**Waterproof steering servo for RC rock crawlers**

**Who and why**
- Makers of radio-controlled crawlers fit it to their own chassis. Today's servos drown in streams or strip when a wheel jams between rocks.
- 5,000 a year. A middle-priced product: buyers pay for toughness, not for show.

**Performance at 7.4 V**
- Rated 0.96 N·m: a steering link pushing with 4 kg on a 24 mm horn, for five minutes on end
- Peak 3.0 N·m, in bursts of about a second
- Unloaded speed 328°/s (60° in 0.18 s)
- Travel 180°; must not run on when forced past it
- Free play at the horn at most 0.5°

**Supply and command**
- 6 to 8.4 V from the receiver, about 10 W at rated load
- Pulses of 500 to 2,500 µs
- Lead of at least 250 mm with the usual keyed three-way plug, 2.54 mm pitch

**Must fit**
- Chassis opening 41 × 20.5 mm
- Four mounting screws on 48.5 × 10 mm; mounting face 27.5 mm above the base
- Output axis about 10 mm from one end of the body, centred in the width
- Horns with the standard 25-tooth spline, 5.96 mm across, 4 mm deep, held by an M3 screw

**Size and mass**
- At most 48 mm from base to shaft tip
- At most 80 g without the lead

**Environment and service**
- IP67: mud, streams, washing down
- Worn drive parts can be changed with hand tools, without soldering

# The design

**What the rocks ask of it**

A 4 kg push is 39 N; on a 24 mm horn that is 0.94 N·m, just inside the 0.96 N·m rating. At 3.0 N·m the same horn feels 3.0 / 0.024 = 125 N. This jammed wheel sizes teeth, pins and seats. The rated load sizes the cooling. The unloaded output turns at 328°/s, or 54.7 rpm.

**A motor as wide as the body allows**

The opening limits the body to 20.5 mm; I make it 40.4 × 20.2 mm. A 17 mm motor in a 17.2 mm bore leaves a 1.5 mm wall. I buy a coreless brushed motor, 18 mm long: 15,600 rpm and 15 mN·m at stall. Its light winding reverses quickly and has no iron to cog. A brushless motor would last longer, but needs a three-phase drive and rotor sensing, which a middle-priced servo can't easily carry.

The speed sets the reduction: 15,600 / 54.7 = 285. The peak then needs 3.0 / (285.4 × 0.015) = 0.70 efficiency.

**Four meshes folded onto three axes**

With 3.2:1 in the last mesh, two more would each have to give 9.4:1. A nine-tooth pinion of module 0.3 would then need 85 teeth, a wheel 25.5 mm across. So there are four meshes:

- 9:49, 11:47 and 12:46 at module 0.3, all on 8.7 mm centres
- 10:32 at module 0.5, on 10.5 mm centres

Wheels of 14 to 15 mm can't stand side by side in this width. The first and third gears therefore share a centre pin, and the second turns above the motor, on the motor's own axis. Its wheel is a hat that covers a tower bridging the motor pinion. The train is 10.1 mm high, and the shaft's tip comes to 43.0 mm.

**Teeth and pins at stall**

The last mesh carries 3.0 / 0.008 = 375 N. Over a 4.2 mm face, 375 / (4.2 × 0.5) × a form factor of about 3.5 gives 630 MPa at the root. The third mesh carries 136 N before friction, at similar stress. Brass would yield, so the second and third wheels, all idler pinions and the output gear are case-hardened 16MnCr5. The first mesh sees only 15 / 1.35 = 11 N; its wheel and the motor pinion are brass.

Each idler is a pinion whose turned-down teeth are pressed into a toothed hole in its wheel. The teeth carry the torque, and the hob can run out freely on both pieces.

Both tooth forces on the third gear push the 2 mm centre pin the same way, 375 + 136 = 511 N. Its ends sit in brass bushes that spread the load on the plastic: about 19 MPa above and 29 MPa below. The pin's bending stress, an estimated 1,100 MPa, is still to be tested.

**The output shaft**

The gear runs in a 5 × 9 × 3 bearing below and a 6 × 10 × 3 above. At rated load the upper one sees about 120 N, within its static rating of roughly 220 N. At stall, with link and tooth forces at their worst angles, it sees about 375 N and the lower one 250 N. Both exceed their static ratings. The third wheel and the shaft seal leave no height for a wider upper one. This stays open: both places need bearings of larger diameter, or bronze bushes, rated for these loads, and a test for dents.

Where it carries torque, the shaft is thinnest at the groove below the spline: 5.3 mm outside, with an M3 thread inside. Stall twists it at about 114 MPa; with 42 MPa of bending, and both doubled for the notch, that makes 404 MPa, under the core's yield of about 600 MPa. The tip stands 4.2 mm above the cover's collar, so a 4 mm horn clears it.

The controller ends travel at 90° each way. A 2.5 mm pin in the gear meets buttresses in the cover at 105°. At full torque it presses with 3,000 / 5.5 = 545 N on about 2.5 × 2.4 mm, or 91 MPa. Damp nylon has little to spare there, and less when warm, so the buttresses need steel faces, which aren't in the model yet.

**Knowing the angle**

A potentiometer under the deck reads the output directly. A magnet and sensor chip wouldn't wear, but cost more. An acetal coupler grips the potentiometer's blade with two sprung jaws, so the reading has no lost motion.

**Metal where heat leaves, plastic where shapes are hard**

At rated torque the motor draws about 1.3 to 1.4 A, and its 1.9 Ω winding gives off up to 1.4² × 1.9 = 3.7 W. Through a 1.5 mm nylon wall that costs some 20 K and heats only the skin beside the motor. The middle case is therefore aluminium, with thermal paste round the motor. It is extruded, sawn, milled and anodised.

Aluminium ends would weigh about twice as much as plastic ones, and every pocket would be milled. At 5,000 a year moulds pay, so the top cover, gear deck and bottom cover are PA6-GF30. They need draft and corrected core pins for the bearing and bush seats. The tabs and the upper bearing share the top cover, so the horn's push goes straight to the chassis.

The gears are turned and hobbed, the steel ones then hardened. Pressed-powder gears would need a die each, and their pores cost strength.

**Keeping the stream out**

Each seam has a 0.8 mm ring squeezed to 0.58 mm. The lower two seal radially on bores in the metal case, so they don't depend on screw tension. The top one lies in the deck's groove under the cover's skirt. The skirt, with 0.02 mm play a side, also carries shear across that seam. The shaft ring is squeezed by a fifth, and each case screw has its own ring.

Water also creeps between the cores of a lead. The three cores part inside the gland, each passes its own tight hole in a rubber seal, and silicone pots them.

**Wires and current**

No wire crosses a moving joint. The board lies beside the motor above the bottom cover. Six of its eight wires are soldered, with loops that let it lift 12 mm out. If the motor's two were soldered as well, a worn motor couldn't be changed with hand tools. They plug into sockets under the board, 2.2 mm high in a room of 3.3 mm. Board and plugs bear 8.4 / 1.9 = 4.4 A, and a shunt limits the current to what gives 3.0 N·m. Firmware folds the current back as the winding warms.

**Building and opening it**

1. Press bushes and bearings into the mouldings; seal and screw motor and potentiometer to the deck.
2. Fit the lead, seal and gland, then push the deck into the case.
3. Slide the first gear under the tower; add pins, output, second and third gears, with grease.
4. Lower the top cover. Two posts on the deck guide it before the centre pin meets its bush.
5. Solder and seat the board, plug in the motor, then close the bottom.

Four long screws from below hold the stack; two short ones hold the bottom cover to the case. With only the long ones out, the top cover lifts off and the electronics stay shut.

A worn motor leaves from below. With the gears and the bottom cover off, its two screws come out from above, its plugs are pulled, and it slides out past the board. The spare comes with pinion, wires and plugs, and goes in with fresh paste, sealant and thread locker. Swapped plugs would drive the output into its stop, so the board marks the red wire's socket.

**Check against the brief**

- Rated 0.96 N·m: strength met. Tooth roots see 630 × 0.32 = 200 MPa, under a reversed fatigue limit of about 300 MPa, and the upper bearing 120 N of 220 N. Five minutes on end: to be tested; I estimate ten in still air.
- Peak 3.0 N·m: missed until both bearings are changed, since it exceeds their static ratings; then to be tested. It needs 0.70 efficiency, or else a stronger motor.
- 328°/s: missed by what gear drag takes, since the ratio gives just 328 without it; how much is to be tested. Before release the motor needs a winding faster by that share, at the same stall torque; current and the 10.3 W below rise in step. The model still has the 15,600 rpm winding.
- Travel: met, 180°. Not running on when forced: open until the stops at 210° have steel faces and their strength is tested.
- Play of 0.5°: missed at worst. Tooth thinning alone gives 0.29°; with pin play I estimate 0.45°. Centres 0.055 mm too wide, as toleranced, add 2 × 0.055 × tan 20° / 8, or 0.29°. The output gear's teeth must be cut to the measured centres, then the play tested.
- 6 to 8.4 V and command pulses: to be tested; the board is specified for both. About 10 W: to be tested; at 0.70 efficiency it is 10.3 W.
- Lead and plug: met, 290 − 28 inside = 262 mm, against 250 mm; keyed, 2.54 mm pitch.
- Opening: the body fits, but the gland stands 1 mm proud and makes 41.4 mm. Missed by 0.4 mm, or by 0.7 mm at that end with the body centred; the opening needs a small notch for gland and lead. Question to the buyer before release: can the chassis have this notch?
- Screw pattern (48.5 × 10 mm), mounting face (27.5 mm), output position (10.1 mm from the end) and spline (25 teeth, 5.96 mm): met.
- Height: met, 43.0 of 48 mm. Mass: about 68 g estimated, to be weighed.
- IP67: to be tested by immersion.
- Service: met with hand tools for the idler gears, the output shaft, and the motor with its pinion. Changing the potentiometer still takes soldering; I count it as a sensor, not a drive part; the buyer has yet to say, and if he doesn't agree, its wires need plugs. Pressed-in bearings and bushes: to be tried, or else sold fitted in spare mouldings.
- Middle price: not costed; moulds, gears and motor must first be quoted.

design.py (build123d, millimetres) builds the pieces and their assembly, and ends with product, the parts list, where each made piece names the folder of its shop programs. Its other words: bodies: what moves as one, the first standing still; joins: how the copies of a body hold; joints: a tree, each at 0 in the pose drawn; couples: gears, screws, belts and cables; cables: drawn only; order: each copy with the way it comes from, and how far; show: about six seconds of the product at work; yearly: how many are made in a year; spec: the ratings, loads, sizes and flows of such a product; drives: what moves each axis; tools: tool points with their payload; tolerances: datums, sizes and fits that matter, by piece. Part 1 of 2:

FILE: design.py
"""Waterproof standard-size crawler servo: coreless motor, four spur meshes, potentiometer feedback."""
import math

from build123d import *


# The servo's own frame: z along the output axis from the bottom face, x toward the motor end.
# The four case parts are built in it, the board and the seam rings at its x and y; all other pieces are built about their own axes.

# ---- Case
CASE_L, CASE_W, CORNER_R = 40.4, 20.2, 1.8
X_NEAR = -CASE_W / 2  # cable end
X_FAR = X_NEAR + CASE_L  # motor end
X_MID = X_NEAR + CASE_L / 2
OVAL_SPAN = CASE_L - CASE_W  # between the centres of the oval rooms and seals
Z_CASE, Z_DECK, Z_COVER, Z_TOP = 3.0, 23.0, 27.5, 35.2  # three seams and the top face
DRAFT = 0.6
ROOM_R = 8.4  # gear room
INNER_R = 0.5  # inside corners of the mouldings
SEAM_BREAK, DECK_BREAK = 0.15, 0.1

# ---- Seams: each has an oval spigot and a ring, which is squeezed to SEAM_GAP in a room SEAM_ROOM wide
SEAM_R, SEAM_CORD, SEAM_GAP, SEAM_ROOM = 8.77, 0.8, 0.58, 1.04
PILOT_R, PILOT_PLAY = SEAM_R - SEAM_GAP / 2, 0.05  # deck and bottom cover in the middle case; their rings seal on its bore
GROOVE_IN, GROOVE_OUT = SEAM_R - SEAM_ROOM / 2, SEAM_R + SEAM_ROOM / 2  # in the deck; the top cover's skirt shuts it, and stands on the ring
SKIRT_H, SKIRT_PLAY = 1.6, 0.02
Z_SKIRT = Z_COVER - SKIRT_H

# ---- Case screws
SCREW_D, SCREW_HOLE, SCREW_PITCH, FORMING_HOLE = 2.0, 2.2, 0.4, 1.7
HEAD_D, HEAD_H, SINK_D, SINK_H = 3.5, 0.8, 3.6, 0.8
LONG_SCREW, SHORT_SCREW, LONG_THREAD, SHORT_THREAD = 32, 8, 8, 5
HEAD_CORD, HEAD_GLAND_D, HEAD_GLAND_H = 0.5, 2.8, 0.6  # O-ring on the full shank of each corner screw, outside the seam rings
SCREW_INSET = 2.25
CORNER_SCREWS = [(x, s * (CASE_W / 2 - SCREW_INSET)) for x in (X_NEAR + SCREW_INSET, X_FAR - SCREW_INSET) for s in (-1, 1)]
SIDE_X, SIDE_Y = 6.8, 7.1
SIDE_SCREWS = [(SIDE_X, -SIDE_Y), (SIDE_X, SIDE_Y)]
SIDE_TAP, SIDE_DRILL = 4.2, 5.5  # depths
SIDE_RING, SIDE_GLAND_D, SIDE_GLAND_H = (1.5, 0.6), 3.1, 0.45  # the side screws lie inside the seam ring: their heads squeeze these rings
SMALL_SCREW_D, SMALL_SCREW_HOLE, SMALL_PITCH, SMALL_FORMING_HOLE = 1.6, 1.8, 0.35, 1.3  # side, motor and potentiometer screws

# ---- Gear train: pinion teeth, wheel teeth, module, profile shift (plus on the pinion, minus on the wheel), backlash (off the wheel)
MESH_1 = (9, 49, 0.3, 0.45, 0.04)  # at the hob's finest module
MESH_2, MESH_3, MESH_4 = (11, 47, 0.3, 0.45, 0.04), (12, 46, 0.3, 0.4, 0.03), (10, 32, 0.5, 0.4, 0.025)
PRESSURE_ANGLE = 20


def pinion_of(mesh):
    return dict(teeth=mesh[0], module=mesh[2], shift=mesh[3], backlash=0.0)


def wheel_of(mesh):
    return dict(teeth=mesh[1], module=mesh[2], shift=-mesh[3], backlash=mesh[4])


def tip_r(gear):
    return gear["module"] * (gear["teeth"] / 2 + 1 + gear["shift"])


def centres(mesh):
    return mesh[2] * (mesh[0] + mesh[1]) / 2


MOTOR_PINION, FIRST_WHEEL = pinion_of(MESH_1), wheel_of(MESH_1)
FIRST_PINION, SECOND_WHEEL = pinion_of(MESH_2), wheel_of(MESH_2)
SECOND_PINION, THIRD_WHEEL = pinion_of(MESH_3), wheel_of(MESH_3)
THIRD_PINION, OUTPUT_WHEEL = pinion_of(MESH_4), wheel_of(MESH_4)
X_CENTRE = centres(MESH_4)  # first and third gear
X_IDLER = X_CENTRE + centres(MESH_3)  # second gear
X_MOTOR = X_CENTRE + centres(MESH_1)
FIRST_FACE, SECOND_FACE, THIRD_FACE, OUTPUT_FACE = 1.0, 1.2, 2.6, 4.2
END_PLAY, STACK_PLAY = 0.05, 0.15  # under each idler, and over the whole train
FACE_GAP = 0.35  # between gears that overlap; their end floats close it by 0.25 at most
Z_FIRST = 23.6  # undersides
Z_SECOND = Z_FIRST + FIRST_FACE + FACE_GAP
Z_THIRD = Z_SECOND + SECOND_FACE + FACE_GAP
Z_OUTPUT = Z_THIRD + END_PLAY
Z_HAT_TOP = Z_OUTPUT + OUTPUT_FACE
Z_GEARS = Z_HAT_TOP + FACE_GAP + THIRD_FACE  # top of the train
HAT_D, HAT_ROOM_D, HAT_ROOF = 10.0, 7.8, 1.4
Z_HAT = Z_HAT_TOP - HAT_ROOF
FIRST_STUB, SECOND_STUB, THIRD_STUB = (3.6, 3.05), (3.8, 3.3), (5.4, 4.6)  # turned-down teeth of a pinion: their diameter, the wheel's pilot hole
STUB_PRESS, STUB_FLANK_PLAY = 0.02, 0.02
EDGE, LEAD_IN, WIDE_LEAD_IN = 0.1, 0.2, 0.3  # broken edges; chamfers where walls are thin, and where they are not
PIN_D, GEAR_BORE = 2.0, 2.02  # the bore as reamed; the wheel's press fit closes it under the stub
CENTRE_PIN, IDLER_PIN, PIN_SHORT = 14.9, 8, 0.1  # the pins are ground to length, never over it, so that they don't hold the cover up
SEAT_BAND, SEAT_POSITION = 0.05, 0.11  # moulded seats of bearings, bushes and motor; their core pins are corrected after the first shots
BUSH_PRESS, BUSH_PROUD = 0.03, 0.1  # the pins are a push fit in the bushes, whose faces take the gears' thrust
PIN_BUSH, DECK_BUSH, COVER_BUSH = (3.2, 1.7), (7.5, 1.5), (5.0, 3.3)  # seat and length: both ends of the idler pin; foot and head of the centre pin
Z_CENTRE_BUSH, Z_IDLER_BUSH, Z_TOP_BUSH = Z_FIRST - END_PLAY - DECK_BUSH[1], Z_HAT - END_PLAY - PIN_BUSH[1], Z_GEARS + STACK_PLAY
MOTOR_PINION_H, MOTOR_PINION_BORE, Z_MOTOR_PINION = 2.5, 1.45, 22.4
MOTOR_PINION_D = 2 * tip_r(MOTOR_PINION) - 0.06  # topped, so that nine teeth keep a land

# ---- Output gear
LOWER_BEARING, UPPER_BEARING = (5, 9, 3), (6, 10, 3)  # MR95ZZ and MR106ZZ: bore, outside, width
Z_LOWER_BEARING, Z_UPPER_BEARING, BEARING_PRESS = 20.3, 34.0, 0.03
JOURNAL_PLAY, SHAFT_FLOAT = 0.01, 0.15  # the gear and the cover lift off by hand
LOWER_HUB_D, UPPER_HUB_D, HUB_FILLET = 5.7, 6.5, 0.4
SPLINE_TEETH, SPLINE_D, SPLINE_ROOT_D, SPLINE_LAND = 25, 5.96, 5.44, 0.16  # standard 25T servo spline
Z_SPLINE, Z_TIP, SPLINE_LEAD = 39.2, 43.0, 0.3
RELIEF_D, RELIEF_W = 5.3, 0.6  # the spline runs out in this groove, so that a horn 4 deep seats on its end
HORN_THREAD, HORN_PITCH, HORN_TAP, HORN_DRILL = 3.0, 0.5, 5.5, 7.0  # for the M3 x 6 horn screw
SOCKET_L, SOCKET_W, SOCKET_H = 3.8, 3.1, 6.0  # takes the sensor coupler
GATE_ROOM_D, GATE_ROOM_H = 2.5, 0.6  # in the socket's floor, for the vestige of the coupler's gate
STOP_R, STOP_D, STOP_PIN, STOP_HOLE, STOP_PILOT, Z_STOP_PIN, STOP_ANGLE = 5.5, 2.5, 6, 2.48, 2.2, 27.7, 105
TRAVEL = 90  # each way from neutral
SHAFT_CORD, SHAFT_GLAND_D, SHAFT_GLAND_H = 1.0, 7.6, 1.2  # shaft O-ring

# ---- Sensor coupler: its head is pressed into the output gear, and its two sprung jaws grip the potentiometer's blade
COUPLER_H, COUPLER_PRESS, JAW_H, JAW_PLAY, JAW_SLIT, JAW_PAD_H, JAW_GRIP = 5.8, 0.06, 3.4, 0.2, 1.6, 1.1, 0.08

# ---- Top cover; tabs and slots of the standard 48.5 x 10 servo mount
TAB_OUT, TAB_W, TAB_T, TAB_R = 7.2, 19.2, 2.5, 1.6
MOUNT_L, MOUNT_W, MOUNT_D, MOUNT_MOUTH = 48.5, 10.0, 4.4, 3.0
TOP_EDGE_R = 0.8
BOSS_FOOT_R, BOSS_TOP_R, Z_BOSS, BOSS_EDGE_R = 8.7, 7.7, 38.0, 0.7
COLLAR_R, Z_COLLAR, SHAFT_HOLE = 5.1, 38.8, 6.15
RIDGE_W, Z_RIDGE, CROWN_D, Z_CROWN = 6.6, 36.8, 8.6, 37.95  # back the bushes of the idler pin and of the centre pin
Z_CEILING, Z_LUG, LUG_L, CRADLE_PLAY = 34.0, Z_HAT_TOP + FACE_GAP, 6.0, 0.1

# ---- Gear deck
Z_MOTOR, Z_FLOOR, TRAY_R = 21.2, 23.3, 7.7
TOWER_X, TOWER_D, PINION_ROOM_W, Z_PINION_ROOM = X_IDLER + 0.6, 6.0, 4.1, 25.3  # bridges the motor pinion
GUIDE_X, GUIDE_L, Z_GUIDE = (X_CENTRE + X_IDLER) / 2, 3.0, 31.0  # two posts enter the cover's skirt 1.9 before the centre pin meets its bush
Z_POT, POT_SEAT_D, POT_BOSS_D, Z_POT_BOSS, POT_PLAY = 19.4, 11.2, 3.4, 24.9, 0.02
MOTOR_SCREW, POT_SCREW = 4, 5

# ---- Middle case
BAY_R, END_WALL, BAY_END, PORT_D, PROFILE_R = 8.3, 4.2, 14.0, 4.6, 0.5
MOTOR_BORE = 17.2  # thermal paste fills the gap round the can
Z_BOARD, BOARD_T, BOARD_R, BOARD_END = 4.6, 0.8, 8.4, 11.5
Z_LEDGE = Z_BOARD + BOARD_T

# ---- Bottom cover
BOTTOM_EDGE_R = 0.25
LID_FLOOR, LID_ROOM_R, LID_BOSS_D, Z_LIP = 1.3, 7.6, 4.8, Z_BOARD - 0.1
POST_W, POST_RELIEF, BOARD_PLAY = 3.4, 0.1, 0.2
PAD_W, PAD_H, X_PAD = 4.0, 5.0, 8.2  # a foam block holds the board up on its ledges

# ---- Gland and lead
Z_GLAND, GLAND_D, GLAND_T, GLAND_CHAMFER = 10.5, 9.1, 1.0, 0.3
WIRE_D = 1.5
SLOT_L, SLOT_W = 3 * WIRE_D + 0.3, WIRE_D + 0.3
GLAND_SEAT, GLAND_PRESS, GLAND_SHANK, GLAND_BORE, SEAT_DEPTH = 8.0, 0.03, 2.0, 6.4, 3.5
CABLE_SEAL_D, CABLE_SEAL_L, CABLE_SEAL_TAPER = 8.2, 1.8, 0.3  # tight in the case's seat, where the gland's shank squeezes it by a sixth
SLEEVE_W, SLEEVE_SLOT = 3.2, 5.4  # the seal's sleeve leads the cores to the gland's slot
CORE_PITCH, CORE_HOLE, CORE_FAN = 2.0, 1.3, 3.0  # the cores part inside the gland, and each has a tight hole of its own in the seal
WALL_SLOT_L, WALL_SLOT_W = 2 * CORE_PITCH + 2.2, 2.2
PLUG_L, PLUG_W, PLUG_T, PLUG_PITCH, CONTACT_L, CONTACT_W = 14.0, 7.8, 2.6, 2.54, 10.0, 1.8  # 2.54 mm servo plug

# ---- Bought motor and potentiometer
MOTOR_D, MOTOR_L, MOTOR_SHAFT, NOSE_D, NOSE_H, MOTOR_SCREW_Y, MOTOR_TAP = 17.0, 18.0, 1.5, 6.0, 0.8, 5.5, 2.4
MOTOR_CAP_D, MOTOR_CAP_H, MOTOR_TABS, MOTOR_TAB_H = 15.0, 1.5, [(0, -6.2), (0, 6.2)], 1.5
POT_W, POT_H, POT_FLANGE, POT_EAR_Y, POT_PILOT_D = 10.0, 3.5, 1.0, 6.6, 6.4
POT_SHAFT, BLADE_T, BLADE_L = 2.8, 1.45, 2.6
POT_LUGS, POT_LUG_H = [(x, 4.0) for x in (-2.5, 0, 2.5)], 1.5

# ---- Holes in the board for wires and motor sockets, and the loops that let it lift 12 out of the case with its six soldered wires on
LEAD_PADS = [(5.4, k * CORE_PITCH) for k in (1, 0, -1)]  # ground, supply, signal
MOTOR_PADS = [(1.0, s * 3.8) for s in (-1, 1)]
POT_PADS = [(x, -6.7) for x in (-1.8, 0, 1.8)]
LEAD_BEND, WIRE_BEND = 3 * WIRE_D, 2.7

# ---- Motor plugs: their sockets lie under the board, within reach when the bottom cover is off
JACK_L, JACK_W, JACK_H, JACK_DEPTH = 4.0, 2.2, 2.2, 3.0
JACK_PIN_D, JACK_PRESS, JACK_SLEEVE_D, JACK_SLEEVE_L = 1.0, 0.02, 1.6, 1.5


# ---------------------------------------------------------------- shared sketches


def level(z):
    return Plane.XY.offset(z)


def case_outline(z):
    with BuildSketch(level(z)) as outline:
        with Locations((X_MID, 0)):
            RectangleRounded(CASE_L, CASE_W, CORNER_R)
    return outline.sketch


def oval(z, radius, hollow=0):
    """The oval that rooms, pilots and seam rings follow; a band if it is hollow."""
    with BuildSketch(level(z)) as shape:
        with Locations((X_MID, 0)):
            SlotCenterToCenter(OVAL_SPAN, 2 * radius)
            if hollow:
                SlotCenterToCenter(OVAL_SPAN, 2 * hollow, mode=Mode.SUBTRACT)
    return shape.sketch


def oval_room(z_floor, z_mouth, radius):
    """A moulded room: drafted toward its mouth, and rounded at its floor."""
    with BuildPart() as room:
        extrude(oval(z_floor, radius), z_mouth - z_floor, taper=-DRAFT)
        fillet(room.edges().group_by(Axis.Z)[0 if z_mouth > z_floor else -1], INNER_R)
    return room.part


def discs(z, diameter, places=((0, 0),)):
    with BuildSketch(level(z)) as shape:
        with Locations(*places):
            Circle(diameter / 2)
    return shape.sketch


def side_slots(z, width):
    """A slot from each side screw outward through the wall."""
    with BuildSketch(level(z)) as shape:
        with Locations(*[(x, math.copysign(CASE_W / 2, y)) for x, y in SIDE_SCREWS]):
            SlotCenterToCenter(CASE_W - 2 * SIDE_Y, width, rotation=90)
    return shape.sketch


def section(points):
    """Half of a round piece, from (radius, z) corners."""
    with BuildSketch(Plane.XZ) as shape:
        with BuildLine():
            Polyline(*points, close=True)
        make_face()
    return shape.sketch


def seat(x, z, diameter, depth, lead=LEAD_IN):
    """The room of a round seat with its lead-in; it runs from its mouth at z, upward if depth is positive."""
    r, way = diameter / 2, math.copysign(1, depth)
    with BuildPart() as room:
        revolve(section([(0, z), (r + lead, z), (r, z + way * lead), (r, z + depth), (0, z + depth)]), Axis.Z)
    return Pos(x, 0) * room.part


def tooth_gaps(z, teeth, module, shift, backlash):
    """The gaps that a hob cuts; one tooth points along +x."""
    alpha, pitch = math.radians(PRESSURE_ANGLE), module * teeth / 2
    base, root, outer = pitch * math.cos(alpha), pitch + module * (shift - 1.25), pitch + module * (shift + 1.05)
    thickness = module * (math.pi / 2 + 2 * shift * math.tan(alpha)) - backlash
    involute = lambda a: math.tan(a) - a

    def flank(r, side):
        half = math.pi / teeth - thickness / (2 * pitch) - involute(alpha) + involute(math.acos(min(base / r, 1)))
        return r * math.cos(half), side * r * math.sin(half)

    radii = [root + (outer - root) * k / 6 for k in range(7)]
    with BuildSketch() as gap:
        with BuildLine():
            Spline(*[flank(r, -1) for r in radii])
            ThreePointArc(flank(outer, -1), (outer, 0), flank(outer, 1))
            Spline(*[flank(r, 1) for r in radii])
            Line(flank(root, 1), flank(root, -1))
        make_face()
    with BuildSketch(level(z)) as gaps:
        with PolarLocations(0, teeth, start_angle=180 / teeth):
            add(gap.sketch)
    return gaps.sketch


def stub_hole(pinion, stub):
    """The broached hole that takes a pinion's turned-down teeth: tight on their tips."""
    with BuildSketch() as hole:
        Circle((stub[0] - STUB_PRESS) / 2)
        add(tooth_gaps(0, **{**pinion, "backlash": -STUB_FLANK_PLAY}), mode=Mode.SUBTRACT)
        Circle(stub[1] / 2)
    return hole.sketch


def spline_outline(z):
    pitch, root, crest = 360 / SPLINE_TEETH, SPLINE_ROOT_D / 2, SPLINE_D / 2
    land = math.degrees(SPLINE_LAND / 2 / crest)
    tooth = [(crest, -land), (crest, land), (root, pitch / 2 - land), (root, pitch / 2 + land)]
    with BuildSketch(level(z)) as outline:
        Polygon(*[Vector(r, 0).rotate(Axis.Z, angle + k * pitch) for k in range(SPLINE_TEETH) for r, angle in tooth], align=None)
    return outline.sketch


def case_profile(bore):
    """The extruded section of the middle case: a bay with two screw ports, open to the motor's bore."""
    with BuildSketch() as void:
        add(oval(0, BAY_R))
        with Locations((X_NEAR + END_WALL, 0)):
            Rectangle(END_WALL, CASE_W, align=(Align.MAX, Align.CENTER), mode=Mode.SUBTRACT)
        with Locations((BAY_END, 0)):
            Rectangle(CASE_L, CASE_W, align=(Align.MIN, Align.CENTER), mode=Mode.SUBTRACT)
        add(side_slots(0, PORT_D), mode=Mode.SUBTRACT)
        fillet([v for v in void.vertices() if v.X < -1 or 1 < v.X < OVAL_SPAN and abs(v.Y) > BAY_R - 0.1], PROFILE_R)
        with Locations((X_MOTOR, 0)):
            Circle(bore / 2)
    with BuildSketch() as profile:
        add(case_outline(0))
        add(void.sketch, mode=Mode.SUBTRACT)
    return profile.sketch


# ---------------------------------------------------------------- case


def make_bottom_cover():
    with BuildPart() as cover:
        extrude(case_outline(Z_CASE), -Z_CASE, taper=DRAFT)
        fillet(cover.edges().group_by(Axis.Z)[0], BOTTOM_EDGE_R)
        # The lip carries the seam ring and pilots in the middle case
        extrude(oval(Z_CASE, PILOT_R), Z_LIP - Z_CASE)
        chamfer(cover.edges().group_by(Axis.Z)[-1], LEAD_IN)
        add(oval_room(LID_FLOOR, Z_BOARD, LID_ROOM_R), mode=Mode.SUBTRACT)
        # Under the side screws two posts pass the board; they end short of the middle case, so that the rim seats
        with BuildSketch(level(LID_FLOOR)):
            with Locations(*SIDE_SCREWS):
                Circle(LID_BOSS_D / 2)
            add(oval(0, LID_ROOM_R + INNER_R), mode=Mode.INTERSECT)
        extrude(amount=Z_LIP - LID_FLOOR)
        with BuildSketch(level(Z_CASE)):
            add(side_slots(0, POST_W))
            add(oval(0, PILOT_R), mode=Mode.INTERSECT)
        extrude(amount=Z_LEDGE - POST_RELIEF - Z_CASE)
        # Screw holes, head sinks and O-ring glands
        extrude(discs(0, SINK_D, CORNER_SCREWS + SIDE_SCREWS), SINK_H, mode=Mode.SUBTRACT)
        extrude(discs(0, SCREW_HOLE, CORNER_SCREWS), Z_CASE, mode=Mode.SUBTRACT)
        extrude(discs(SINK_H, HEAD_GLAND_D, CORNER_SCREWS), HEAD_GLAND_H, mode=Mode.SUBTRACT)
        extrude(discs(0, SMALL_SCREW_HOLE, SIDE_SCREWS), Z_LEDGE, mode=Mode.SUBTRACT)
        extrude(discs(SINK_H, SIDE_GLAND_D, SIDE_SCREWS), SIDE_GLAND_H, mode=Mode.SUBTRACT)
    return cover.part


def make_middle_case():
    end_face = Plane((X_NEAR, 0, Z_GLAND), x_dir=(0, 1, 0), z_dir=(1, 0, 0))
    with BuildPart() as case:
        extrude(level(Z_CASE) * case_profile(MOTOR_BORE), Z_DECK - Z_CASE)
        chamfer([e for k in (0, -1) for e in case.faces().sort_by(Axis.Z)[k].outer_wire().edges()], SEAM_BREAK)
        # At each end a pilot, and in front of it the seam ring's bore with its lead-in
        for z_face, z_floor, inward in ((Z_DECK, Z_MOTOR - 0.1, -1), (Z_CASE, Z_LEDGE, 1)):
            extrude(oval(z_face, PILOT_R + PILOT_PLAY), z_floor - z_face, mode=Mode.SUBTRACT)
            extrude(oval(z_face, PILOT_R + SEAM_GAP), inward * SEAM_ROOM, mode=Mode.SUBTRACT)
            extrude(oval(z_face + inward * LEAD_IN, PILOT_R + SEAM_GAP), -inward * LEAD_IN, taper=-45, mode=Mode.SUBTRACT)
        extrude(discs(Z_CASE, SCREW_HOLE, CORNER_SCREWS), Z_DECK - Z_CASE, mode=Mode.SUBTRACT)
        extrude(discs(Z_LEDGE, SMALL_SCREW_D, SIDE_SCREWS), SIDE_TAP, mode=Mode.SUBTRACT)
        extrude(discs(Z_LEDGE, SMALL_SCREW_D - SMALL_PITCH, SIDE_SCREWS), SIDE_DRILL, mode=Mode.SUBTRACT)
        # Seat of the gland and the cable seal, and the lead's slot through the end wall
        add(end_face * seat(0, 0, GLAND_SEAT, SEAT_DEPTH, WIDE_LEAD_IN), mode=Mode.SUBTRACT)
        with BuildSketch(end_face):
            SlotOverall(WALL_SLOT_L, WALL_SLOT_W)
        extrude(amount=END_WALL, mode=Mode.SUBTRACT)
    return case.part


def pinion_room():
    """Open toward the first wheel, whose rim runs in it, and closed above by the tower."""
    with BuildSketch(level(Z_MOTOR)) as room:
        with Locations((X_CENTRE, 0)):
            Circle(TRAY_R + EDGE)
        with Locations((TOWER_X, 0)):
            Circle(TOWER_D / 2 + WIDE_LEAD_IN, mode=Mode.INTERSECT)
        SlotCenterPoint((X_MOTOR - 0.5, 0), (X_MOTOR, 0), PINION_ROOM_W)
    return extrude(room.sketch, Z_PINION_ROOM - Z_MOTOR, taper=DRAFT, mode=Mode.PRIVATE)


def make_gear_deck():
    pot_screws = [(0, -POT_EAR_Y), (0, POT_EAR_Y)]
    z_pad, z_tower = Z_FIRST - END_PLAY - BUSH_PROUD, Z_HAT - END_PLAY - BUSH_PROUD
    with BuildPart() as deck:
        extrude(case_outline(Z_DECK), Z_COVER - Z_DECK, taper=DRAFT)
        chamfer(deck.edges().group_by(Axis.Z)[-1], DECK_BREAK)
        extrude(oval(Z_DECK, PILOT_R), Z_MOTOR - Z_DECK)
        chamfer(deck.edges().group_by(Axis.Z)[0], WIDE_LEAD_IN)
        add(oval_room(Z_FLOOR, Z_COVER, TRAY_R), mode=Mode.SUBTRACT)
        # Recess for the cover's skirt; the ring's groove lies at its foot, below the output wheel
        extrude(oval(Z_SKIRT, GROOVE_OUT), SKIRT_H, mode=Mode.SUBTRACT)
        extrude(oval(Z_COVER - SEAM_BREAK, GROOVE_OUT), SEAM_BREAK, taper=-45, mode=Mode.SUBTRACT)
        extrude(oval(Z_SKIRT, GROOVE_OUT, GROOVE_IN), -SEAM_GAP, mode=Mode.SUBTRACT)
        # Guide posts in the nooks between the first and the second wheel
        with BuildSketch(level(Z_FLOOR)) as posts:
            with Locations((GUIDE_X, 0)):
                Rectangle(GUIDE_L, 2 * (GROOVE_IN - PILOT_PLAY))
            with Locations((X_CENTRE, 0), (X_IDLER, 0)):
                Circle(TRAY_R, mode=Mode.SUBTRACT)
        extrude(posts.sketch, Z_GUIDE - Z_FLOOR, taper=DRAFT)
        chamfer([e for e in deck.edges().group_by(Axis.Z)[-1].filter_by(Axis.X)], WIDE_LEAD_IN)
        # Output axis: bearing seat above, potentiometer pilot below, both formed by one core pin
        with BuildSketch(level(Z_MOTOR)):
            Circle(POT_SEAT_D / 2)
            SlotCenterToCenter(2 * POT_EAR_Y, POT_BOSS_D - 0.3, rotation=90)
        extrude(amount=Z_POT - Z_MOTOR)
        extrude(discs(Z_FLOOR, POT_BOSS_D, pot_screws), Z_POT_BOSS - Z_FLOOR, taper=DRAFT)
        add(seat(0, Z_FLOOR, LOWER_BEARING[1] - BEARING_PRESS, Z_LOWER_BEARING - Z_FLOOR, WIDE_LEAD_IN), mode=Mode.SUBTRACT)
        add(seat(0, Z_POT, POT_PILOT_D + POT_PLAY, Z_LOWER_BEARING - Z_POT), mode=Mode.SUBTRACT)
        extrude(discs(Z_POT, SMALL_FORMING_HOLE, pot_screws), POT_SCREW - POT_FLANGE + 0.6, mode=Mode.SUBTRACT)
        # Centre pin
        extrude(discs(Z_FLOOR, DECK_BUSH[0] + 2, [(X_CENTRE, 0)]), z_pad - Z_FLOOR)
        add(seat(X_CENTRE, z_pad, DECK_BUSH[0], Z_CENTRE_BUSH - z_pad), mode=Mode.SUBTRACT)
        # Tower for the second gear's pin, over the motor pinion
        extrude(discs(Z_FLOOR, TOWER_D, [(TOWER_X, 0)]), z_tower - Z_FLOOR, taper=DRAFT)
        add(seat(X_IDLER, z_tower, PIN_BUSH[0], Z_IDLER_BUSH - z_tower), mode=Mode.SUBTRACT)
        add(pinion_room(), mode=Mode.SUBTRACT)
        # Motor pilot and screws
        add(seat(X_MOTOR, Z_MOTOR, NOSE_D + PILOT_PLAY, NOSE_H + 0.1), mode=Mode.SUBTRACT)
        extrude(discs(Z_MOTOR, SMALL_SCREW_HOLE, [(X_MOTOR, s * MOTOR_SCREW_Y) for s in (-1, 1)]), Z_FLOOR - Z_MOTOR, mode=Mode.SUBTRACT)
        # The way of the long screws
        extrude(discs(Z_DECK, SCREW_HOLE, CORNER_SCREWS), Z_COVER - Z_DECK, mode=Mode.SUBTRACT)
    return deck.part


def make_top_cover():
    z_shoulder = Z_UPPER_BEARING + UPPER_BEARING[2]
    with BuildPart() as cover:
        extrude(case_outline(Z_COVER), Z_TOP - Z_COVER, taper=DRAFT)
        fillet(cover.edges().group_by(Axis.Z)[-1], TOP_EDGE_R)
        # Mounting tabs with four open slots
        with BuildSketch(level(Z_COVER)):
            with Locations((X_MID, 0)):
                RectangleRounded(CASE_L + 2 * TAB_OUT, TAB_W, TAB_R)
                with GridLocations(MOUNT_L, MOUNT_W, 2, 2):
                    Circle(MOUNT_D / 2, mode=Mode.SUBTRACT)
                with GridLocations(MOUNT_L + MOUNT_D, MOUNT_W, 2, 2):
                    Rectangle(MOUNT_D, MOUNT_MOUTH, mode=Mode.SUBTRACT)
        extrude(amount=TAB_T)
        # Output boss with its seal collar, and the ridge over the gear pins
        revolve(section([(0, Z_TOP), (BOSS_FOOT_R, Z_TOP), (BOSS_TOP_R, Z_BOSS), (0, Z_BOSS)]), Axis.Z)
        fillet(cover.edges().group_by(Axis.Z)[-1], BOSS_EDGE_R)
        extrude(discs(Z_BOSS, 2 * COLLAR_R), Z_COLLAR - Z_BOSS, taper=10)
        fillet(cover.edges().group_by(Axis.Z)[-1], 0.3)
        with BuildSketch(level(Z_TOP)):
            SlotCenterPoint((X_IDLER / 2, 0), (X_IDLER, 0), RIDGE_W)
        extrude(amount=Z_RIDGE - Z_TOP, taper=20)
        extrude(discs(Z_TOP, CROWN_D, [(X_CENTRE, 0)]), Z_CROWN - Z_TOP, taper=15)
        # The skirt registers the cover in the deck, takes the shear across the seam and presses its ring
        extrude(oval(Z_COVER, GROOVE_OUT - SKIRT_PLAY), -SKIRT_H)
        chamfer(cover.edges().group_by(Axis.Z)[0], EDGE)
        # Gear room
        add(oval_room(Z_CEILING, Z_SKIRT, ROOM_R), mode=Mode.SUBTRACT)
        # Two buttresses between the bearing and the third wheel cradle the stop pin
        with BuildSketch(level(Z_CEILING)):
            with Locations(Rot(0, 0, 180 - STOP_ANGLE) * Pos(STOP_R, CRADLE_PLAY)):
                Rectangle(2 * STOP_R, LUG_L, align=(Align.CENTER, Align.MAX))
                Circle(STOP_D / 2 + CRADLE_PLAY, mode=Mode.SUBTRACT)
            mirror(about=Plane.XZ)
            Circle(UPPER_BEARING[1] / 2 + LEAD_IN, mode=Mode.SUBTRACT)
            with Locations((X_CENTRE, 0)):
                Circle(tip_r(THIRD_WHEEL) + WIDE_LEAD_IN, mode=Mode.SUBTRACT)
            add(oval(0, GROOVE_OUT), mode=Mode.INTERSECT)
        extrude(amount=Z_LUG - Z_CEILING)
        # Bearing seat, shaft seal gland and bush seats
        add(seat(0, Z_CEILING, UPPER_BEARING[1] - BEARING_PRESS, z_shoulder - Z_CEILING), mode=Mode.SUBTRACT)
        add(seat(0, z_shoulder, SHAFT_GLAND_D, SHAFT_GLAND_H), mode=Mode.SUBTRACT)
        extrude(discs(z_shoulder, SHAFT_HOLE), Z_COLLAR - z_shoulder, mode=Mode.SUBTRACT)
        for x, (diameter, length) in ((X_CENTRE, COVER_BUSH), (X_IDLER, PIN_BUSH)):
            add(seat(x, Z_CEILING, diameter, Z_TOP_BUSH + length - Z_CEILING), mode=Mode.SUBTRACT)
        extrude(discs(Z_CEILING, PIN_D + 2 * EDGE, [(X_IDLER, 0)]), Z_IDLER_BUSH + IDLER_PIN + LEAD_IN - Z_CEILING, mode=Mode.SUBTRACT)
        # The long screws form their own threads
        extrude(discs(Z_COVER, FORMING_HOLE, CORNER_SCREWS), SINK_H + LONG_SCREW + 0.6 - Z_COVER, mode=Mode.SUBTRACT)
        extrude(discs(Z_COVER, SCREW_HOLE, CORNER_SCREWS), SCREW_PITCH, mode=Mode.SUBTRACT)
    return cover.part


def make_gland():
    """The flange stands on z = 0; the knurled shank is pressed into the middle case, and shuts the cable seal in."""
    r, shank = GLAND_D / 2, (GLAND_SEAT + GLAND_PRESS) / 2
    with BuildPart() as gland:
        revolve(section([(0, 0), (GLAND_BORE / 2, 0), (GLAND_BORE / 2, -GLAND_SHANK), (shank - LEAD_IN, -GLAND_SHANK), (shank, LEAD_IN - GLAND_SHANK),
                         (shank, 0), (r, 0), (r, GLAND_T - GLAND_CHAMFER), (r - GLAND_CHAMFER, GLAND_T), (0, GLAND_T)]), Axis.Z)
        with BuildSketch():
            SlotOverall(SLOT_L, SLOT_W)
        extrude(amount=GLAND_T, mode=Mode.SUBTRACT)
        chamfer(gland.faces().sort_by(Axis.Z)[-1].inner_wires()[0].edges(), EDGE)
    return gland.part


def make_cable_seal():
    """Free size. Its band seals on the case's seat, and each hole on one core."""
    with BuildPart() as seal:
        extrude(discs(0, CABLE_SEAL_D), CABLE_SEAL_L)
        chamfer(seal.edges().filter_by(GeomType.CIRCLE), CABLE_SEAL_TAPER)
        with BuildSketch(level(CABLE_SEAL_L)):
            SlotOverall(GLAND_BORE, SLEEVE_W)
            SlotOverall(SLEEVE_SLOT, WIRE_D, mode=Mode.SUBTRACT)
        extrude(amount=SEAT_DEPTH - CABLE_SEAL_L)
        extrude(discs(0, CORE_HOLE, [(k * CORE_PITCH, 0) for k in (-1, 0, 1)]), CABLE_SEAL_L, mode=Mode.SUBTRACT)
    return seal.part


# ---------------------------------------------------------------- gear train


def ring(bore, outside, height, edge=EDGE):
    """The section of a plain ring with broken outer edges."""
    r = outside / 2
    return [(bore / 2, 0), (r - edge, 0), (r, edge), (r, height - edge), (r - edge, height), (bore / 2, height)]


def idler_pinion(gear, stub, stub_length, length):
    """A pinion whose teeth are turned down at z = 0, where they enter the wheel up to the shoulder; the pin finds a lead-in at both ends."""
    bore, r, tip, lead = GEAR_BORE / 2, stub[0] / 2, tip_r(gear), bore_lead(gear)
    with BuildPart() as pinion:
        revolve(section([(bore + lead, 0), (r - EDGE, 0), (r, EDGE), (r, stub_length), (tip, stub_length), (tip, length - EDGE),
                         (tip - EDGE, length), (bore + lead, length), (bore, length - lead), (bore, lead)]), Axis.Z)
        extrude(tooth_gaps(0, **gear), length, mode=Mode.SUBTRACT)
    return pinion.part


def bore_lead(pinion):
    return WIDE_LEAD_IN if tip_r(pinion) > 3 else LEAD_IN


def mouth_r(stub):
    return (stub[0] + EDGE) / 2


def stub_mouth(z, stub):
    """The countersink in a wheel's top face, which centres the pinion's stub."""
    lead = mouth_r(stub) - stub[1] / 2
    return seat(0, z, stub[1], -2 * lead, lead)


def flat_wheel(gear, face, pinion, stub):
    with BuildPart() as wheel:
        Cylinder(tip_r(gear), face, align=(Align.CENTER, Align.CENTER, Align.MIN))
        extrude(tooth_gaps(0, **gear), face, mode=Mode.SUBTRACT)
        add(stub_mouth(face, stub), mode=Mode.SUBTRACT)
        extrude(stub_hole(pinion, stub), face, mode=Mode.SUBTRACT)
    return wheel.part


# Gear, stub, stub length and length of each idler pinion
FIRST_PINION_SIZES = (FIRST_PINION, FIRST_STUB, FIRST_FACE, Z_THIRD - END_PLAY - Z_FIRST)
SECOND_PINION_SIZES = (SECOND_PINION, SECOND_STUB, HAT_ROOF, Z_GEARS - Z_HAT)
THIRD_PINION_SIZES = (THIRD_PINION, THIRD_STUB, THIRD_FACE, Z_GEARS - Z_THIRD)


def make_motor_pinion():
    with BuildPart() as pinion:
        revolve(section(ring(MOTOR_PINION_BORE, MOTOR_PINION_D, MOTOR_PINION_H)), Axis.Z)
        extrude(tooth_gaps(0, **MOTOR_PINION), MOTOR_PINION_H, mode=Mode.SUBTRACT)
    return pinion.part


def make_first_wheel():
    return flat_wheel(FIRST_WHEEL, FIRST_FACE, FIRST_PINION, FIRST_STUB)


def make_first_pinion():
    return idler_pinion(*FIRST_PINION_SIZES)


def make_second_wheel():
    """Hat-shaped, so that it covers the deck's tower."""
    roof, top, tip = Z_HAT - Z_SECOND, Z_HAT_TOP - Z_SECOND, tip_r(SECOND_WHEEL)
    with BuildPart() as wheel:
        revolve(section([(0, roof), (HAT_ROOM_D / 2, roof), (HAT_ROOM_D / 2, 0), (tip, 0), (tip, SECOND_FACE),
                         (HAT_D / 2, SECOND_FACE), (HAT_D / 2, top), (0, top)]), Axis.Z)
        extrude(tooth_gaps(0, **SECOND_WHEEL), SECOND_FACE, mode=Mode.SUBTRACT)
        add(stub_mouth(top, SECOND_STUB), mode=Mode.SUBTRACT)
        extrude(stub_hole(SECOND_PINION, SECOND_STUB), top, mode=Mode.SUBTRACT)
    return wheel.part


def make_second_pinion():
    return idler_pinion(*SECOND_PINION_SIZES)


def make_third_wheel():
    return flat_wheel(THIRD_WHEEL, THIRD_FACE, THIRD_PINION, THIRD_STUB)


def make_third_pinion():
    return idler_pinion(*THIRD_PINION_SIZES)


# Heights on the output gear, from the lower journal's end
H_WHEEL, H_HUB, H_JOURNAL, H_RELIEF, H_SPLINE, H_TIP = (z - Z_LOWER_BEARING for z in (Z_OUTPUT, Z_OUTPUT + OUTPUT_FACE, Z_UPPER_BEARING - SHAFT_FLOAT, Z_SPLINE - RELIEF_W, Z_SPLINE, Z_TIP))
STOP_DEPTH = Z_OUTPUT + OUTPUT_FACE - Z_STOP_PIN  # the pin is pressed down to a shoulder
LOWER_JOURNAL, UPPER_JOURNAL = LOWER_BEARING[0] - JOURNAL_PLAY, UPPER_BEARING[0] - JOURNAL_PLAY


def make_output_gear():
    lower, upper, tip, crest, h_shoulder = LOWER_JOURNAL / 2, UPPER_JOURNAL / 2, tip_r(OUTPUT_WHEEL), SPLINE_D / 2, LOWER_BEARING[2]
    with BuildPart() as gear:
        revolve(section([(0, 0), (lower - LEAD_IN, 0), (lower, LEAD_IN), (lower, h_shoulder), (LOWER_HUB_D / 2, h_shoulder), (LOWER_HUB_D / 2, H_WHEEL),
                         (tip - EDGE, H_WHEEL), (tip, H_WHEEL + EDGE), (tip, H_HUB - EDGE), (tip - EDGE, H_HUB), (UPPER_HUB_D / 2, H_HUB), (UPPER_HUB_D / 2, H_JOURNAL),
                         (upper, H_JOURNAL), (upper, H_RELIEF - LEAD_IN), (upper - LEAD_IN, H_RELIEF), (RELIEF_D / 2, H_RELIEF), (RELIEF_D / 2, H_SPLINE), (0, H_SPLINE)]), Axis.Z)
        fillet([e for e in gear.edges().filter_by(GeomType.CIRCLE) if e.radius < UPPER_HUB_D and H_WHEEL - EDGE < e.arc_center.Z < H_HUB + EDGE], HUB_FILLET)
        extrude(tooth_gaps(H_WHEEL, **OUTPUT_WHEEL), OUTPUT_FACE, mode=Mode.SUBTRACT)
        # Parallel spline with a lead-in; it is broached, since the hob's finest module is too coarse
        extrude(spline_outline(H_SPLINE), H_TIP - H_SPLINE)
        revolve(section([(crest - SPLINE_LEAD, H_TIP), (crest + EDGE, H_TIP), (crest + EDGE, H_TIP - SPLINE_LEAD - EDGE)]), Axis.Z, mode=Mode.SUBTRACT)
        # Horn screw, coupler socket and stop pin
        add(seat(0, H_TIP, HORN_THREAD, -HORN_TAP, EDGE), mode=Mode.SUBTRACT)
        extrude(discs(H_TIP, HORN_THREAD - HORN_PITCH), -HORN_DRILL, mode=Mode.SUBTRACT)
        extrude(socket_outline(0), SOCKET_H, mode=Mode.SUBTRACT)
        extrude(discs(SOCKET_H, GATE_ROOM_D), GATE_ROOM_H, mode=Mode.SUBTRACT)
        add(seat(-STOP_R, H_HUB, STOP_HOLE, -STOP_DEPTH, EDGE), mode=Mode.SUBTRACT)
        extrude(discs(H_HUB, STOP_PILOT, [(-STOP_R, 0)]), -OUTPUT_FACE, mode=Mode.SUBTRACT)
    return gear.part


def socket_outline(z, more=0.0):
    """Oblong, so that it keys the coupler."""
    with BuildSketch(level(z)) as outline:
        SlotOverall(SOCKET_L + more, SOCKET_W + more, rotation=90)
    return outline.sketch


def make_sensor_coupler():
    """The jaws' tips stand on z = 0. They stay clear of the socket, so that they follow the blade without play."""
    pad, slit = (BLADE_T - JAW_GRIP) / 2, JAW_SLIT / 2
    with BuildPart() as coupler:
        extrude(socket_outline(JAW_H, COUPLER_PRESS), COUPLER_H - JAW_H)
        chamfer(coupler.edges().group_by(Axis.Z)[-1], WIDE_LEAD_IN)
        extrude(socket_outline(0, -2 * JAW_PLAY), JAW_H)
        with BuildSketch(Plane.YZ):
            with BuildLine():
                Polyline((0, 0), (pad + WIDE_LEAD_IN, 0), (pad, WIDE_LEAD_IN), (pad, JAW_PAD_H), (slit, JAW_PAD_H + LEAD_IN),
                         (slit, JAW_H - WIDE_LEAD_IN), (slit - WIDE_LEAD_IN, JAW_H), (0, JAW_H), close=True)
            make_face()
            mirror(about=Plane.YZ)
        extrude(amount=SOCKET_W, both=True, mode=Mode.SUBTRACT)
    return coupler.part


def bush_lead(seat_d):
    return WIDE_LEAD_IN if seat_d > 4 else LEAD_IN


def bush(seat_d, length):
    """Knurled outside, to bite in the nylon; the pin enters at the top."""
    with BuildPart() as bush:
        revolve(section(ring(PIN_D, seat_d + BUSH_PRESS, length)), Axis.Z)
        add(seat(0, length, PIN_D, -length, bush_lead(seat_d)), mode=Mode.SUBTRACT)
    return bush.part


def make_pin_bush():
    return bush(*PIN_BUSH)


def make_deck_bush():
    return bush(*DECK_BUSH)


def make_cover_bush():
    return bush(*COVER_BUSH)


def board_outline():
    """It fills the pilot beside the motor, and is notched for the bottom cover's two posts."""
    with BuildSketch() as outline:
        add(oval(0, BOARD_R))
        with Locations((BOARD_END, 0)):
            Rectangle(CASE_L, CASE_W, align=(Align.MIN, Align.CENTER), mode=Mode.SUBTRACT)
        with Locations((X_MOTOR, 0)):
            Circle(MOTOR_D / 2 + 0.3, mode=Mode.SUBTRACT)
        add(side_slots(0, POST_W + 2 * BOARD_PLAY), mode=Mode.SUBTRACT)
    return outline.sketch


LEAD_HOLE, MOTOR_HOLE, POT_HOLE = 1.0, 0.8, 0.6


def make_board():
    with BuildPart() as board:
        extrude(board_outline(), BOARD_T)
        for diameter, pads in ((LEAD_HOLE, LEAD_PADS), (MOTOR_HOLE, MOTOR_PADS), (POT_HOLE, POT_PADS)):
            extrude(discs(0, diameter, pads), BOARD_T, mode=Mode.SUBTRACT)
    return board.part


# ---------------------------------------------------------------- bought pieces


def make_motor_stator():
    """Can, brush cap and the fixed magnet; the mounting face is z = 0."""
    r, bore, cap, z_cap = MOTOR_D / 2, MOTOR_SHAFT / 2 + 0.02, MOTOR_CAP_D / 2, MOTOR_CAP_H - MOTOR_L
    with BuildPart() as stator:
        revolve(section([(bore, NOSE_H), (NOSE_D / 2 - LEAD_IN, NOSE_H), (NOSE_D / 2, NOSE_H - LEAD_IN), (NOSE_D / 2, 0), (r - 0.3, 0), (r, -0.3),
                         (r, z_cap + 0.3), (r - 0.3, z_cap), (cap, z_cap), (cap, -MOTOR_L), (0, -MOTOR_L), (0, 1 - MOTOR_L), (cap - 1, 1 - MOTOR_L),
                         (cap - 1, z_cap + 0.6), (r - 0.9, z_cap + 0.6), (r - 0.9, -2.8),
                         (6.2, -2.8), (6.2, -13.6), (bore, -13.6)]), Axis.Z)
        extrude(discs(0, SMALL_SCREW_D, [(0, s * MOTOR_SCREW_Y) for s in (-1, 1)]), -MOTOR_TAP, mode=Mode.SUBTRACT)
        with BuildSketch(level(-MOTOR_L)):
            with Locations(*MOTOR_TABS):
                Rectangle(1.4, 0.3)
        extrude(amount=-MOTOR_TAB_H)
    return stator.part


def make_motor_rotor():
    """Shaft, commutator and the hollow winding."""
    r, end = MOTOR_SHAFT / 2, Z_MOTOR_PINION + MOTOR_PINION_H - Z_MOTOR
    with BuildPart() as rotor:
        revolve(section([(0, end), (r - EDGE, end), (r, end - EDGE), (r, -13.7), (2, -13.7), (2, -14), (6.5, -14), (6.5, -3.3), (7.3, -3.3),
                         (7.3, -14.9), (1.5, -14.9), (1.5, 1.1 - MOTOR_L), (0, 1.1 - MOTOR_L)]), Axis.Z)
    return rotor.part


def make_pot_body():
    """The mounting face is z = 0."""
    with BuildPart() as body:
        with BuildSketch():
            RectangleRounded(POT_W, POT_W, 1)
        extrude(amount=-POT_H)
        with BuildSketch():
            SlotCenterToCenter(2 * POT_EAR_Y, POT_BOSS_D - 0.3, rotation=90)
        extrude(amount=-POT_FLANGE)
        extrude(discs(0, POT_PILOT_D), 0.7)
        extrude(discs(0, SMALL_SCREW_HOLE, [(0, s * POT_EAR_Y) for s in (-1, 1)]), -POT_FLANGE, mode=Mode.SUBTRACT)
        extrude(discs(0.7, POT_SHAFT + 0.04), -2.3, mode=Mode.SUBTRACT)
        extrude(discs(-1.6, 8), -1.1, mode=Mode.SUBTRACT)
        with BuildSketch(level(-POT_H)):
            with Locations(*POT_LUGS):
                Rectangle(0.9, 0.3)
        extrude(amount=-POT_LUG_H)
    return body.part


def make_pot_shaft():
    """Wiper disc, shaft and blade."""
    z_blade = Z_LOWER_BEARING - Z_POT - 0.1
    with BuildPart() as shaft:
        extrude(discs(-1.65, 7.6), -1)
        extrude(discs(-1.65, POT_SHAFT), 1.65 + z_blade)
        with BuildSketch(level(z_blade)):
            Circle(POT_SHAFT / 2)
            Rectangle(POT_SHAFT + 1, BLADE_T, mode=Mode.INTERSECT)
        extrude(amount=BLADE_L)
        chamfer(shaft.edges().group_by(Axis.Z)[-1], 0.3)
    return shaft.part


def make_inner_ring(bore, outside, width):
    with BuildPart() as race:
        revolve(section([(bore / 2, LEAD_IN), (bore / 2 + LEAD_IN, 0), (bore / 2 + 0.5, 0), (bore / 2 + 0.5, width), (bore / 2 + LEAD_IN, width), (bore / 2, width - LEAD_IN)]), Axis.Z)
    return race.part


def make_outer_ring(bore, outside, width):
    """With its balls and shields, which stand back from the faces."""
    r, inside = outside / 2, bore / 2 + 0.52
    with BuildPart() as race:
        revolve(section([(inside, 0.2), (r - 0.5, 0.2), (r - 0.5, 0), (r - EDGE, 0), (r, EDGE), (r, width - EDGE), (r - EDGE, width),
                         (r - 0.5, width), (r - 0.5, width - 0.2), (inside, width - 0.2)]), Axis.Z)
    return race.part


def make_dowel(diameter, length):
    with BuildPart() as pin:
        Cylinder(diameter / 2, length, align=(Align.CENTER, Align.CENTER, Align.MIN))
        chamfer(pin.edges().filter_by(GeomType.CIRCLE), LEAD_IN)
    return pin.part


def make_screw(diameter, length, head_d=HEAD_D, head_h=HEAD_H):
    """Cross-recess pan head; the face under the head is z = 0."""
    r = diameter / 2
    with BuildPart() as screw:
        revolve(section([(0, -length), (r - LEAD_IN, -length), (r, LEAD_IN - length), (r, 0), (head_d / 2, 0), (head_d / 2, head_h), (0, head_h)]), Axis.Z)
        fillet(screw.edges().group_by(Axis.Z)[-1], head_h / 2)
        for turn in (0, 90):
            with BuildSketch(level(head_h)):
                Rectangle(0.6 * head_d, 0.45, rotation=turn)
            extrude(amount=-0.7 * head_h, taper=8, mode=Mode.SUBTRACT)
    return screw.part


def make_o_ring(bore, cord):
    with BuildPart() as o_ring:
        Torus((bore + cord) / 2, cord / 2)
    return o_ring.part


def make_seam_ring():
    """An O-ring as it lies round its oval spigot."""
    with BuildPart() as o_ring:
        with BuildSketch(Plane.YZ.offset(X_MID)):
            with Locations((SEAM_R, 0)):
                Circle(SEAM_CORD / 2)
        sweep(path=oval(0, SEAM_R).wire())
    return o_ring.part


def make_board_pad():
    """Free size; the lid squeezes it by a third."""
    with BuildPart() as pad:
        Box(PAD_W, PAD_W, PAD_H)
    return pad.part


def make_plug():
    """The wires enter at x = 0; the rib along one side keys it in the receiver."""
    with BuildPart() as plug:
        Box(PLUG_L, PLUG_T, PLUG_W, align=(Align.MIN, Align.CENTER, Align.CENTER))
        with Locations((PLUG_L, PLUG_T / 2, PLUG_W / 2)):
            Box(PLUG_L / 2, 0.7, 0.8, align=(Align.MAX, Align.MAX, Align.MIN))
        with BuildSketch(Plane.YZ):
            with GridLocations(0, PLUG_PITCH, 1, 3):
                Rectangle(CONTACT_W, CONTACT_W)
        extrude(amount=PLUG_L - 1, mode=Mode.SUBTRACT)
        with BuildSketch(Plane.YZ):
            with GridLocations(0, PLUG_PITCH, 1, 3):
                Rectangle(1, 1)
        extrude(amount=PLUG_L, mode=Mode.SUBTRACT)
    return plug.part


def make_motor_socket():
    """The face on the board is z = 0; the plug enters at the +x end, and the solder tail passes the board."""
    with BuildPart() as socket:
        Box(JACK_L, JACK_W, JACK_H, align=(Align.CENTER, Align.CENTER, Align.MAX))
        extrude(discs(0, MOTOR_HOLE - 0.1), BOARD_T + 0.4)
        with BuildSketch(Plane.YZ.offset(JACK_L / 2)):
            with Locations((0, -JACK_H / 2)):
                Circle((JACK_PIN_D - JACK_PRESS) / 2)
        extrude(amount=-JACK_DEPTH, mode=Mode.SUBTRACT)
    return socket.part


def make_motor_plug():
    """Its insulating sleeve stands on the socket's mouth at x = 0."""
    with BuildPart() as plug:
        with BuildSketch(Plane.YZ):
            Circle(JACK_SLEEVE_D / 2)
        extrude(amount=JACK_SLEEVE_L)
        with BuildSketch(Plane.YZ):
            Circle(JACK_PIN_D / 2)
        extrude(amount=0.2 - JACK_DEPTH)
    return plug.part


def make_plug_contact():
    with BuildPart() as contact:
        Box(CONTACT_L, CONTACT_W, CONTACT_W, align=(Align.MIN, Align.CENTER, Align.CENTER))
        with Locations((CONTACT_L, 0, 0)):
            Box(6, 0.64, 0.64, align=(Align.MAX, Align.CENTER, Align.CENTER), mode=Mode.SUBTRACT)
    return contact.part


# ---------------------------------------------------------------- pose

HEEL = X_FAR - BOTTOM_EDGE_R - (Z_CASE - BOTTOM_EDGE_R) * math.tan(math.radians(DRAFT))
TOE = X_FAR + TAB_OUT
LEAN = math.atan2(TOE - HEEL, Z_COVER - BOTTOM_EDGE_R) - math.asin(BOTTOM_EDGE_R / math.hypot(TOE - HEEL, Z_COVER - BOTTOM_EDGE_R))
POSE = Pos(0, 0, TOE * math.cos(LEAN) - Z_COVER * math.sin(LEAN)) * Rot(0, 90 - math.degrees(LEAN), 0)


def place(x=0, y=0, z=0, turn=0, over=False):
    return POSE * Pos(x, y, z) * Rot(0, 0, turn) * Rot(180 * over, 0, 0)


def at(x, y, z):
    return list(place(x, y, z).position)


def way(x, y, z):
    return list((Vector(at(x, y, z)) - Vector(at(0, 0, 0))).normalized())


def meshed(turn, mesh, toward):
    """The turn of a pinion that meshes with a wheel which stands at that turn; toward points from wheel to pinion."""
    return toward + 180 + 180 / mesh[0] - (turn - toward) * mesh[1] / mesh[0]


TURN_THIRD = meshed(0, MESH_4, 0)

TURN_SECOND = meshed(TURN_THIRD, MESH_3, 0)
TURN_FIRST = meshed(TURN_SECOND, MESH_2, 180)
TURN_MOTOR = meshed(TURN_FIRST, MESH_1, 0)
UP, DOWN, OUTWARD, INWARD = way(0, 0, 1), way(0, 0, -1), way(-1, 0, 0), way(1, 0, 0)
END_FACE = POSE * Plane((X_NEAR, 0, Z_GLAND), x_dir=(0, 1, 0), z_dir=(-1, 0, 0)).location

# The 290 mm lead as it lies: points of its middle core, each with the way from the black core to the white one
LEAD = [
    ((8, -2, 49), (-6, -6, -2)), ((9.5, -5.5, 51.5), (-8, -5, 1)), ((13, -10, 51), (-7, -6, 1)), ((17, -15.5, 48), (-7, -5, 1)),
    ((23, -24.5, 42), (-7, -6, 2)), ((29.5, -34.5, 36), (-6, -6, 4)), ((32, -43, 31), (-5, -4, 6)), ((28, -47, 26), (-4, -4, 7)),
    ((18, -48, 20), (-5, -5, 6)), ((9, -42.5, 16), (-6, -4, 6)), ((-0.5, -34.5, 11), (-5, -2, 7)), ((-11.5, -26.5, 6), (-4, 0, 8)),
    ((-17, -16.5, 3.5), (-3, 0, 9)), ((-20, -4, 3), (-2, 0, 9)), ((-17, 7.5, 4), (-1, -1, 9)), ((-13, 17.5, 6), (-2, -1, 9)),
    ((-9, 31, 9), (-2, -1, 9)), ((0, 40.5, 11), (-1, 0, 9)), ((12.5, 44, 12), (0, -1, 9)), ((30.5, 40.5, 10), (1, -2, 9)),
    ((50.5, 39, 6.5), (1, -1, 9)),
]
PLUG_AT, PLUG_TURN = (63.5, 33, PLUG_W / 2), -25
PLUG = Pos(*PLUG_AT) * Rot(0, 0, PLUG_TURN)
Z_CONTACT = [k * PLUG_PITCH for k in (-1, 0, 1)]
X_CONTACT = PLUG_L - 1 - CONTACT_L


def lead_wire(k):
    """One core of the lead from its hole in the board to its contact; k is -1 for ground, 0 for supply, 1 for signal."""
    (x_pad, y), x_loop, z_loop = LEAD_PADS[k + 1], POT_W / 2 + LEAD_IN, Z_LEDGE + WIRE_D / 2 + LEAD_BEND
    loop = [(x_pad, y, Z_LEDGE, (1, 0, 0.9)), (x_loop + LEAD_BEND, y, z_loop, (0, 0, 1)), (x_loop, y, z_loop + LEAD_BEND, (-1, 0, 0))]
    entry = [(X_NEAR + END_WALL, y), (X_NEAR + CORE_FAN, y), (X_NEAR, -k * WIRE_D), (X_NEAR - GLAND_T, -k * WIRE_D)]
    points = [(at(*point), way(*ahead)) for *point, ahead in loop] + [(at(*point, Z_GLAND), OUTWARD) for point in entry]
    middle = [Vector(at(X_NEAR - GLAND_T, 0, Z_GLAND)), *(Vector(p) for p, _ in LEAD), Vector(PLUG_AT)]
    for before, here, after, (_, across) in zip(middle, middle[1:], middle[2:], LEAD):
        ahead = ((here - before).normalized() * (after - here).length + (after - here).normalized() * (here - before).length).normalized()
        across = (Vector(across) - ahead * Vector(across).dot(ahead)).normalized()
        points.append((list(here + across * k * WIRE_D), list(ahead)))
    inward = list(Plane(PLUG).x_dir)
    points += [(list((PLUG * Pos(x, 0, Z_CONTACT[k + 1])).position), inward) for x in (0, X_CONTACT)]
    return [["case", p, d] for p, d in points]


def motor_wire(k):
    """Looped under the motor's cap."""
    (x_tab, y_tab), (x_pad, y_pad), z = MOTOR_TABS[k], MOTOR_PADS[k], Z_MOTOR - MOTOR_L - MOTOR_TAB_H + 0.5
    x, side = X_MOTOR + x_tab + 0.7, math.copysign(1, y_tab)
    points = [((x, y_tab, z), INWARD), ((x + WIRE_BEND, y_tab - side * WIRE_BEND, z), way(0, -side, 0)), ((x, y_tab - 2 * side * WIRE_BEND, z), OUTWARD),
              ((X_PAD + PAD_W / 2, y_pad - side * 0.6, z), OUTWARD), ((x_pad + JACK_L / 2 + JACK_SLEEVE_L, y_pad, Z_BOARD - JACK_H / 2), OUTWARD)]
    return [["case", at(*point), ahead] for point, ahead in points]


def pot_wire(k):
    """Looped at one side of the bay, and back across it under the lead."""
    (x_lug, y_lug), (x_pad, y_pad), z = POT_LUGS[k], POT_PADS[k], Z_POT - POT_H - POT_LUG_H
    over, back, z_back = way(0, 1, 0), way(0, -1, 0), z - 2 * WIRE_BEND
    points = [((x_lug, y_lug, z), over), (((x_lug + x_pad) / 2, y_lug + WIRE_BEND, z - WIRE_BEND), DOWN), ((x_pad, y_lug, z_back), back),
              ((x_pad, y_pad + WIRE_BEND, z_back), back), ((x_pad, y_pad, Z_LEDGE), DOWN)]
    return [["case", at(*point), ahead] for point, ahead in points]


if __name__ == "__main__":
    pin_bush, seam_ring, contact = make_pin_bush(), make_seam_ring(), make_plug_contact()
    motor_socket, motor_plug = make_motor_socket(), make_motor_plug()
    head_ring, side_ring = make_o_ring(SCREW_D, HEAD_CORD), make_o_ring(*SIDE_RING)
    long_screw, short_screw = make_screw(SCREW_D, LONG_SCREW), make_screw(SMALL_SCREW_D, SHORT_SCREW)
    motor_screw, pot_screw = make_screw(SMALL_SCREW_D, MOTOR_SCREW, 3.2, 1.3), make_screw(SMALL_SCREW_D, POT_SCREW, 3.0, 1.0)
    assembly = Compound(children=[
        POSE * make_middle_case(),  # Middle case-1
        POSE * make_gear_deck(),  # Gear deck-1
        POSE * make_top_cover(),  # Top cover-1
        POSE * make_bottom_cover(),  # Bottom cover-1
        END_FACE * make_gland(),  # Gland-1
        END_FACE * Pos(0, 0, -SEAT_DEPTH) * make_cable_seal(),  # Cable seal-1
        *[place(z=z) * seam_ring for z in (Z_CASE + SEAM_ROOM / 2, Z_DECK - SEAM_ROOM / 2, Z_SKIRT - SEAM_GAP / 2)],  # Seam ring
        *[place(x, y, SINK_H, over=True) * long_screw for x, y in CORNER_SCREWS],  # Long screw
        *[place(x, y, SINK_H, over=True) * short_screw for x, y in SIDE_SCREWS],  # Short screw
        *[place(x, y, SINK_H + HEAD_GLAND_H / 2) * head_ring for x, y in CORNER_SCREWS],  # Screw O-ring
        *[place(x, y, SINK_H + SIDE_GLAND_H / 2) * side_ring for x, y in SIDE_SCREWS],  # Side O-ring
        place(X_MOTOR, 0, Z_MOTOR) * make_motor_stator(),  # Motor stator-1
        place(X_MOTOR, 0, Z_MOTOR) * make_motor_rotor(),  # Motor rotor-1
        *[place(X_MOTOR, s * MOTOR_SCREW_Y, Z_FLOOR) * motor_screw for s in (-1, 1)],  # Motor screw
        place(X_MOTOR, 0, Z_MOTOR_PINION, TURN_MOTOR) * make_motor_pinion(),  # Motor pinion-1
        place(X_CENTRE, 0, Z_FIRST, TURN_FIRST) * make_first_wheel(),  # First wheel-1
        place(X_CENTRE, 0, Z_FIRST, TURN_FIRST) * make_first_pinion(),  # First pinion-1
        place(X_IDLER, 0, Z_SECOND, TURN_SECOND) * make_second_wheel(),  # Second wheel-1
        place(X_IDLER, 0, Z_HAT, TURN_SECOND) * make_second_pinion(),  # Second pinion-1
        place(X_CENTRE, 0, Z_GEARS, TURN_THIRD, over=True) * make_third_wheel(),  # Third wheel-1
        place(X_CENTRE, 0, Z_GEARS, TURN_THIRD, over=True) * make_third_pinion(),  # Third pinion-1
        place(z=Z_LOWER_BEARING) * make_output_gear(),  # Output gear-1
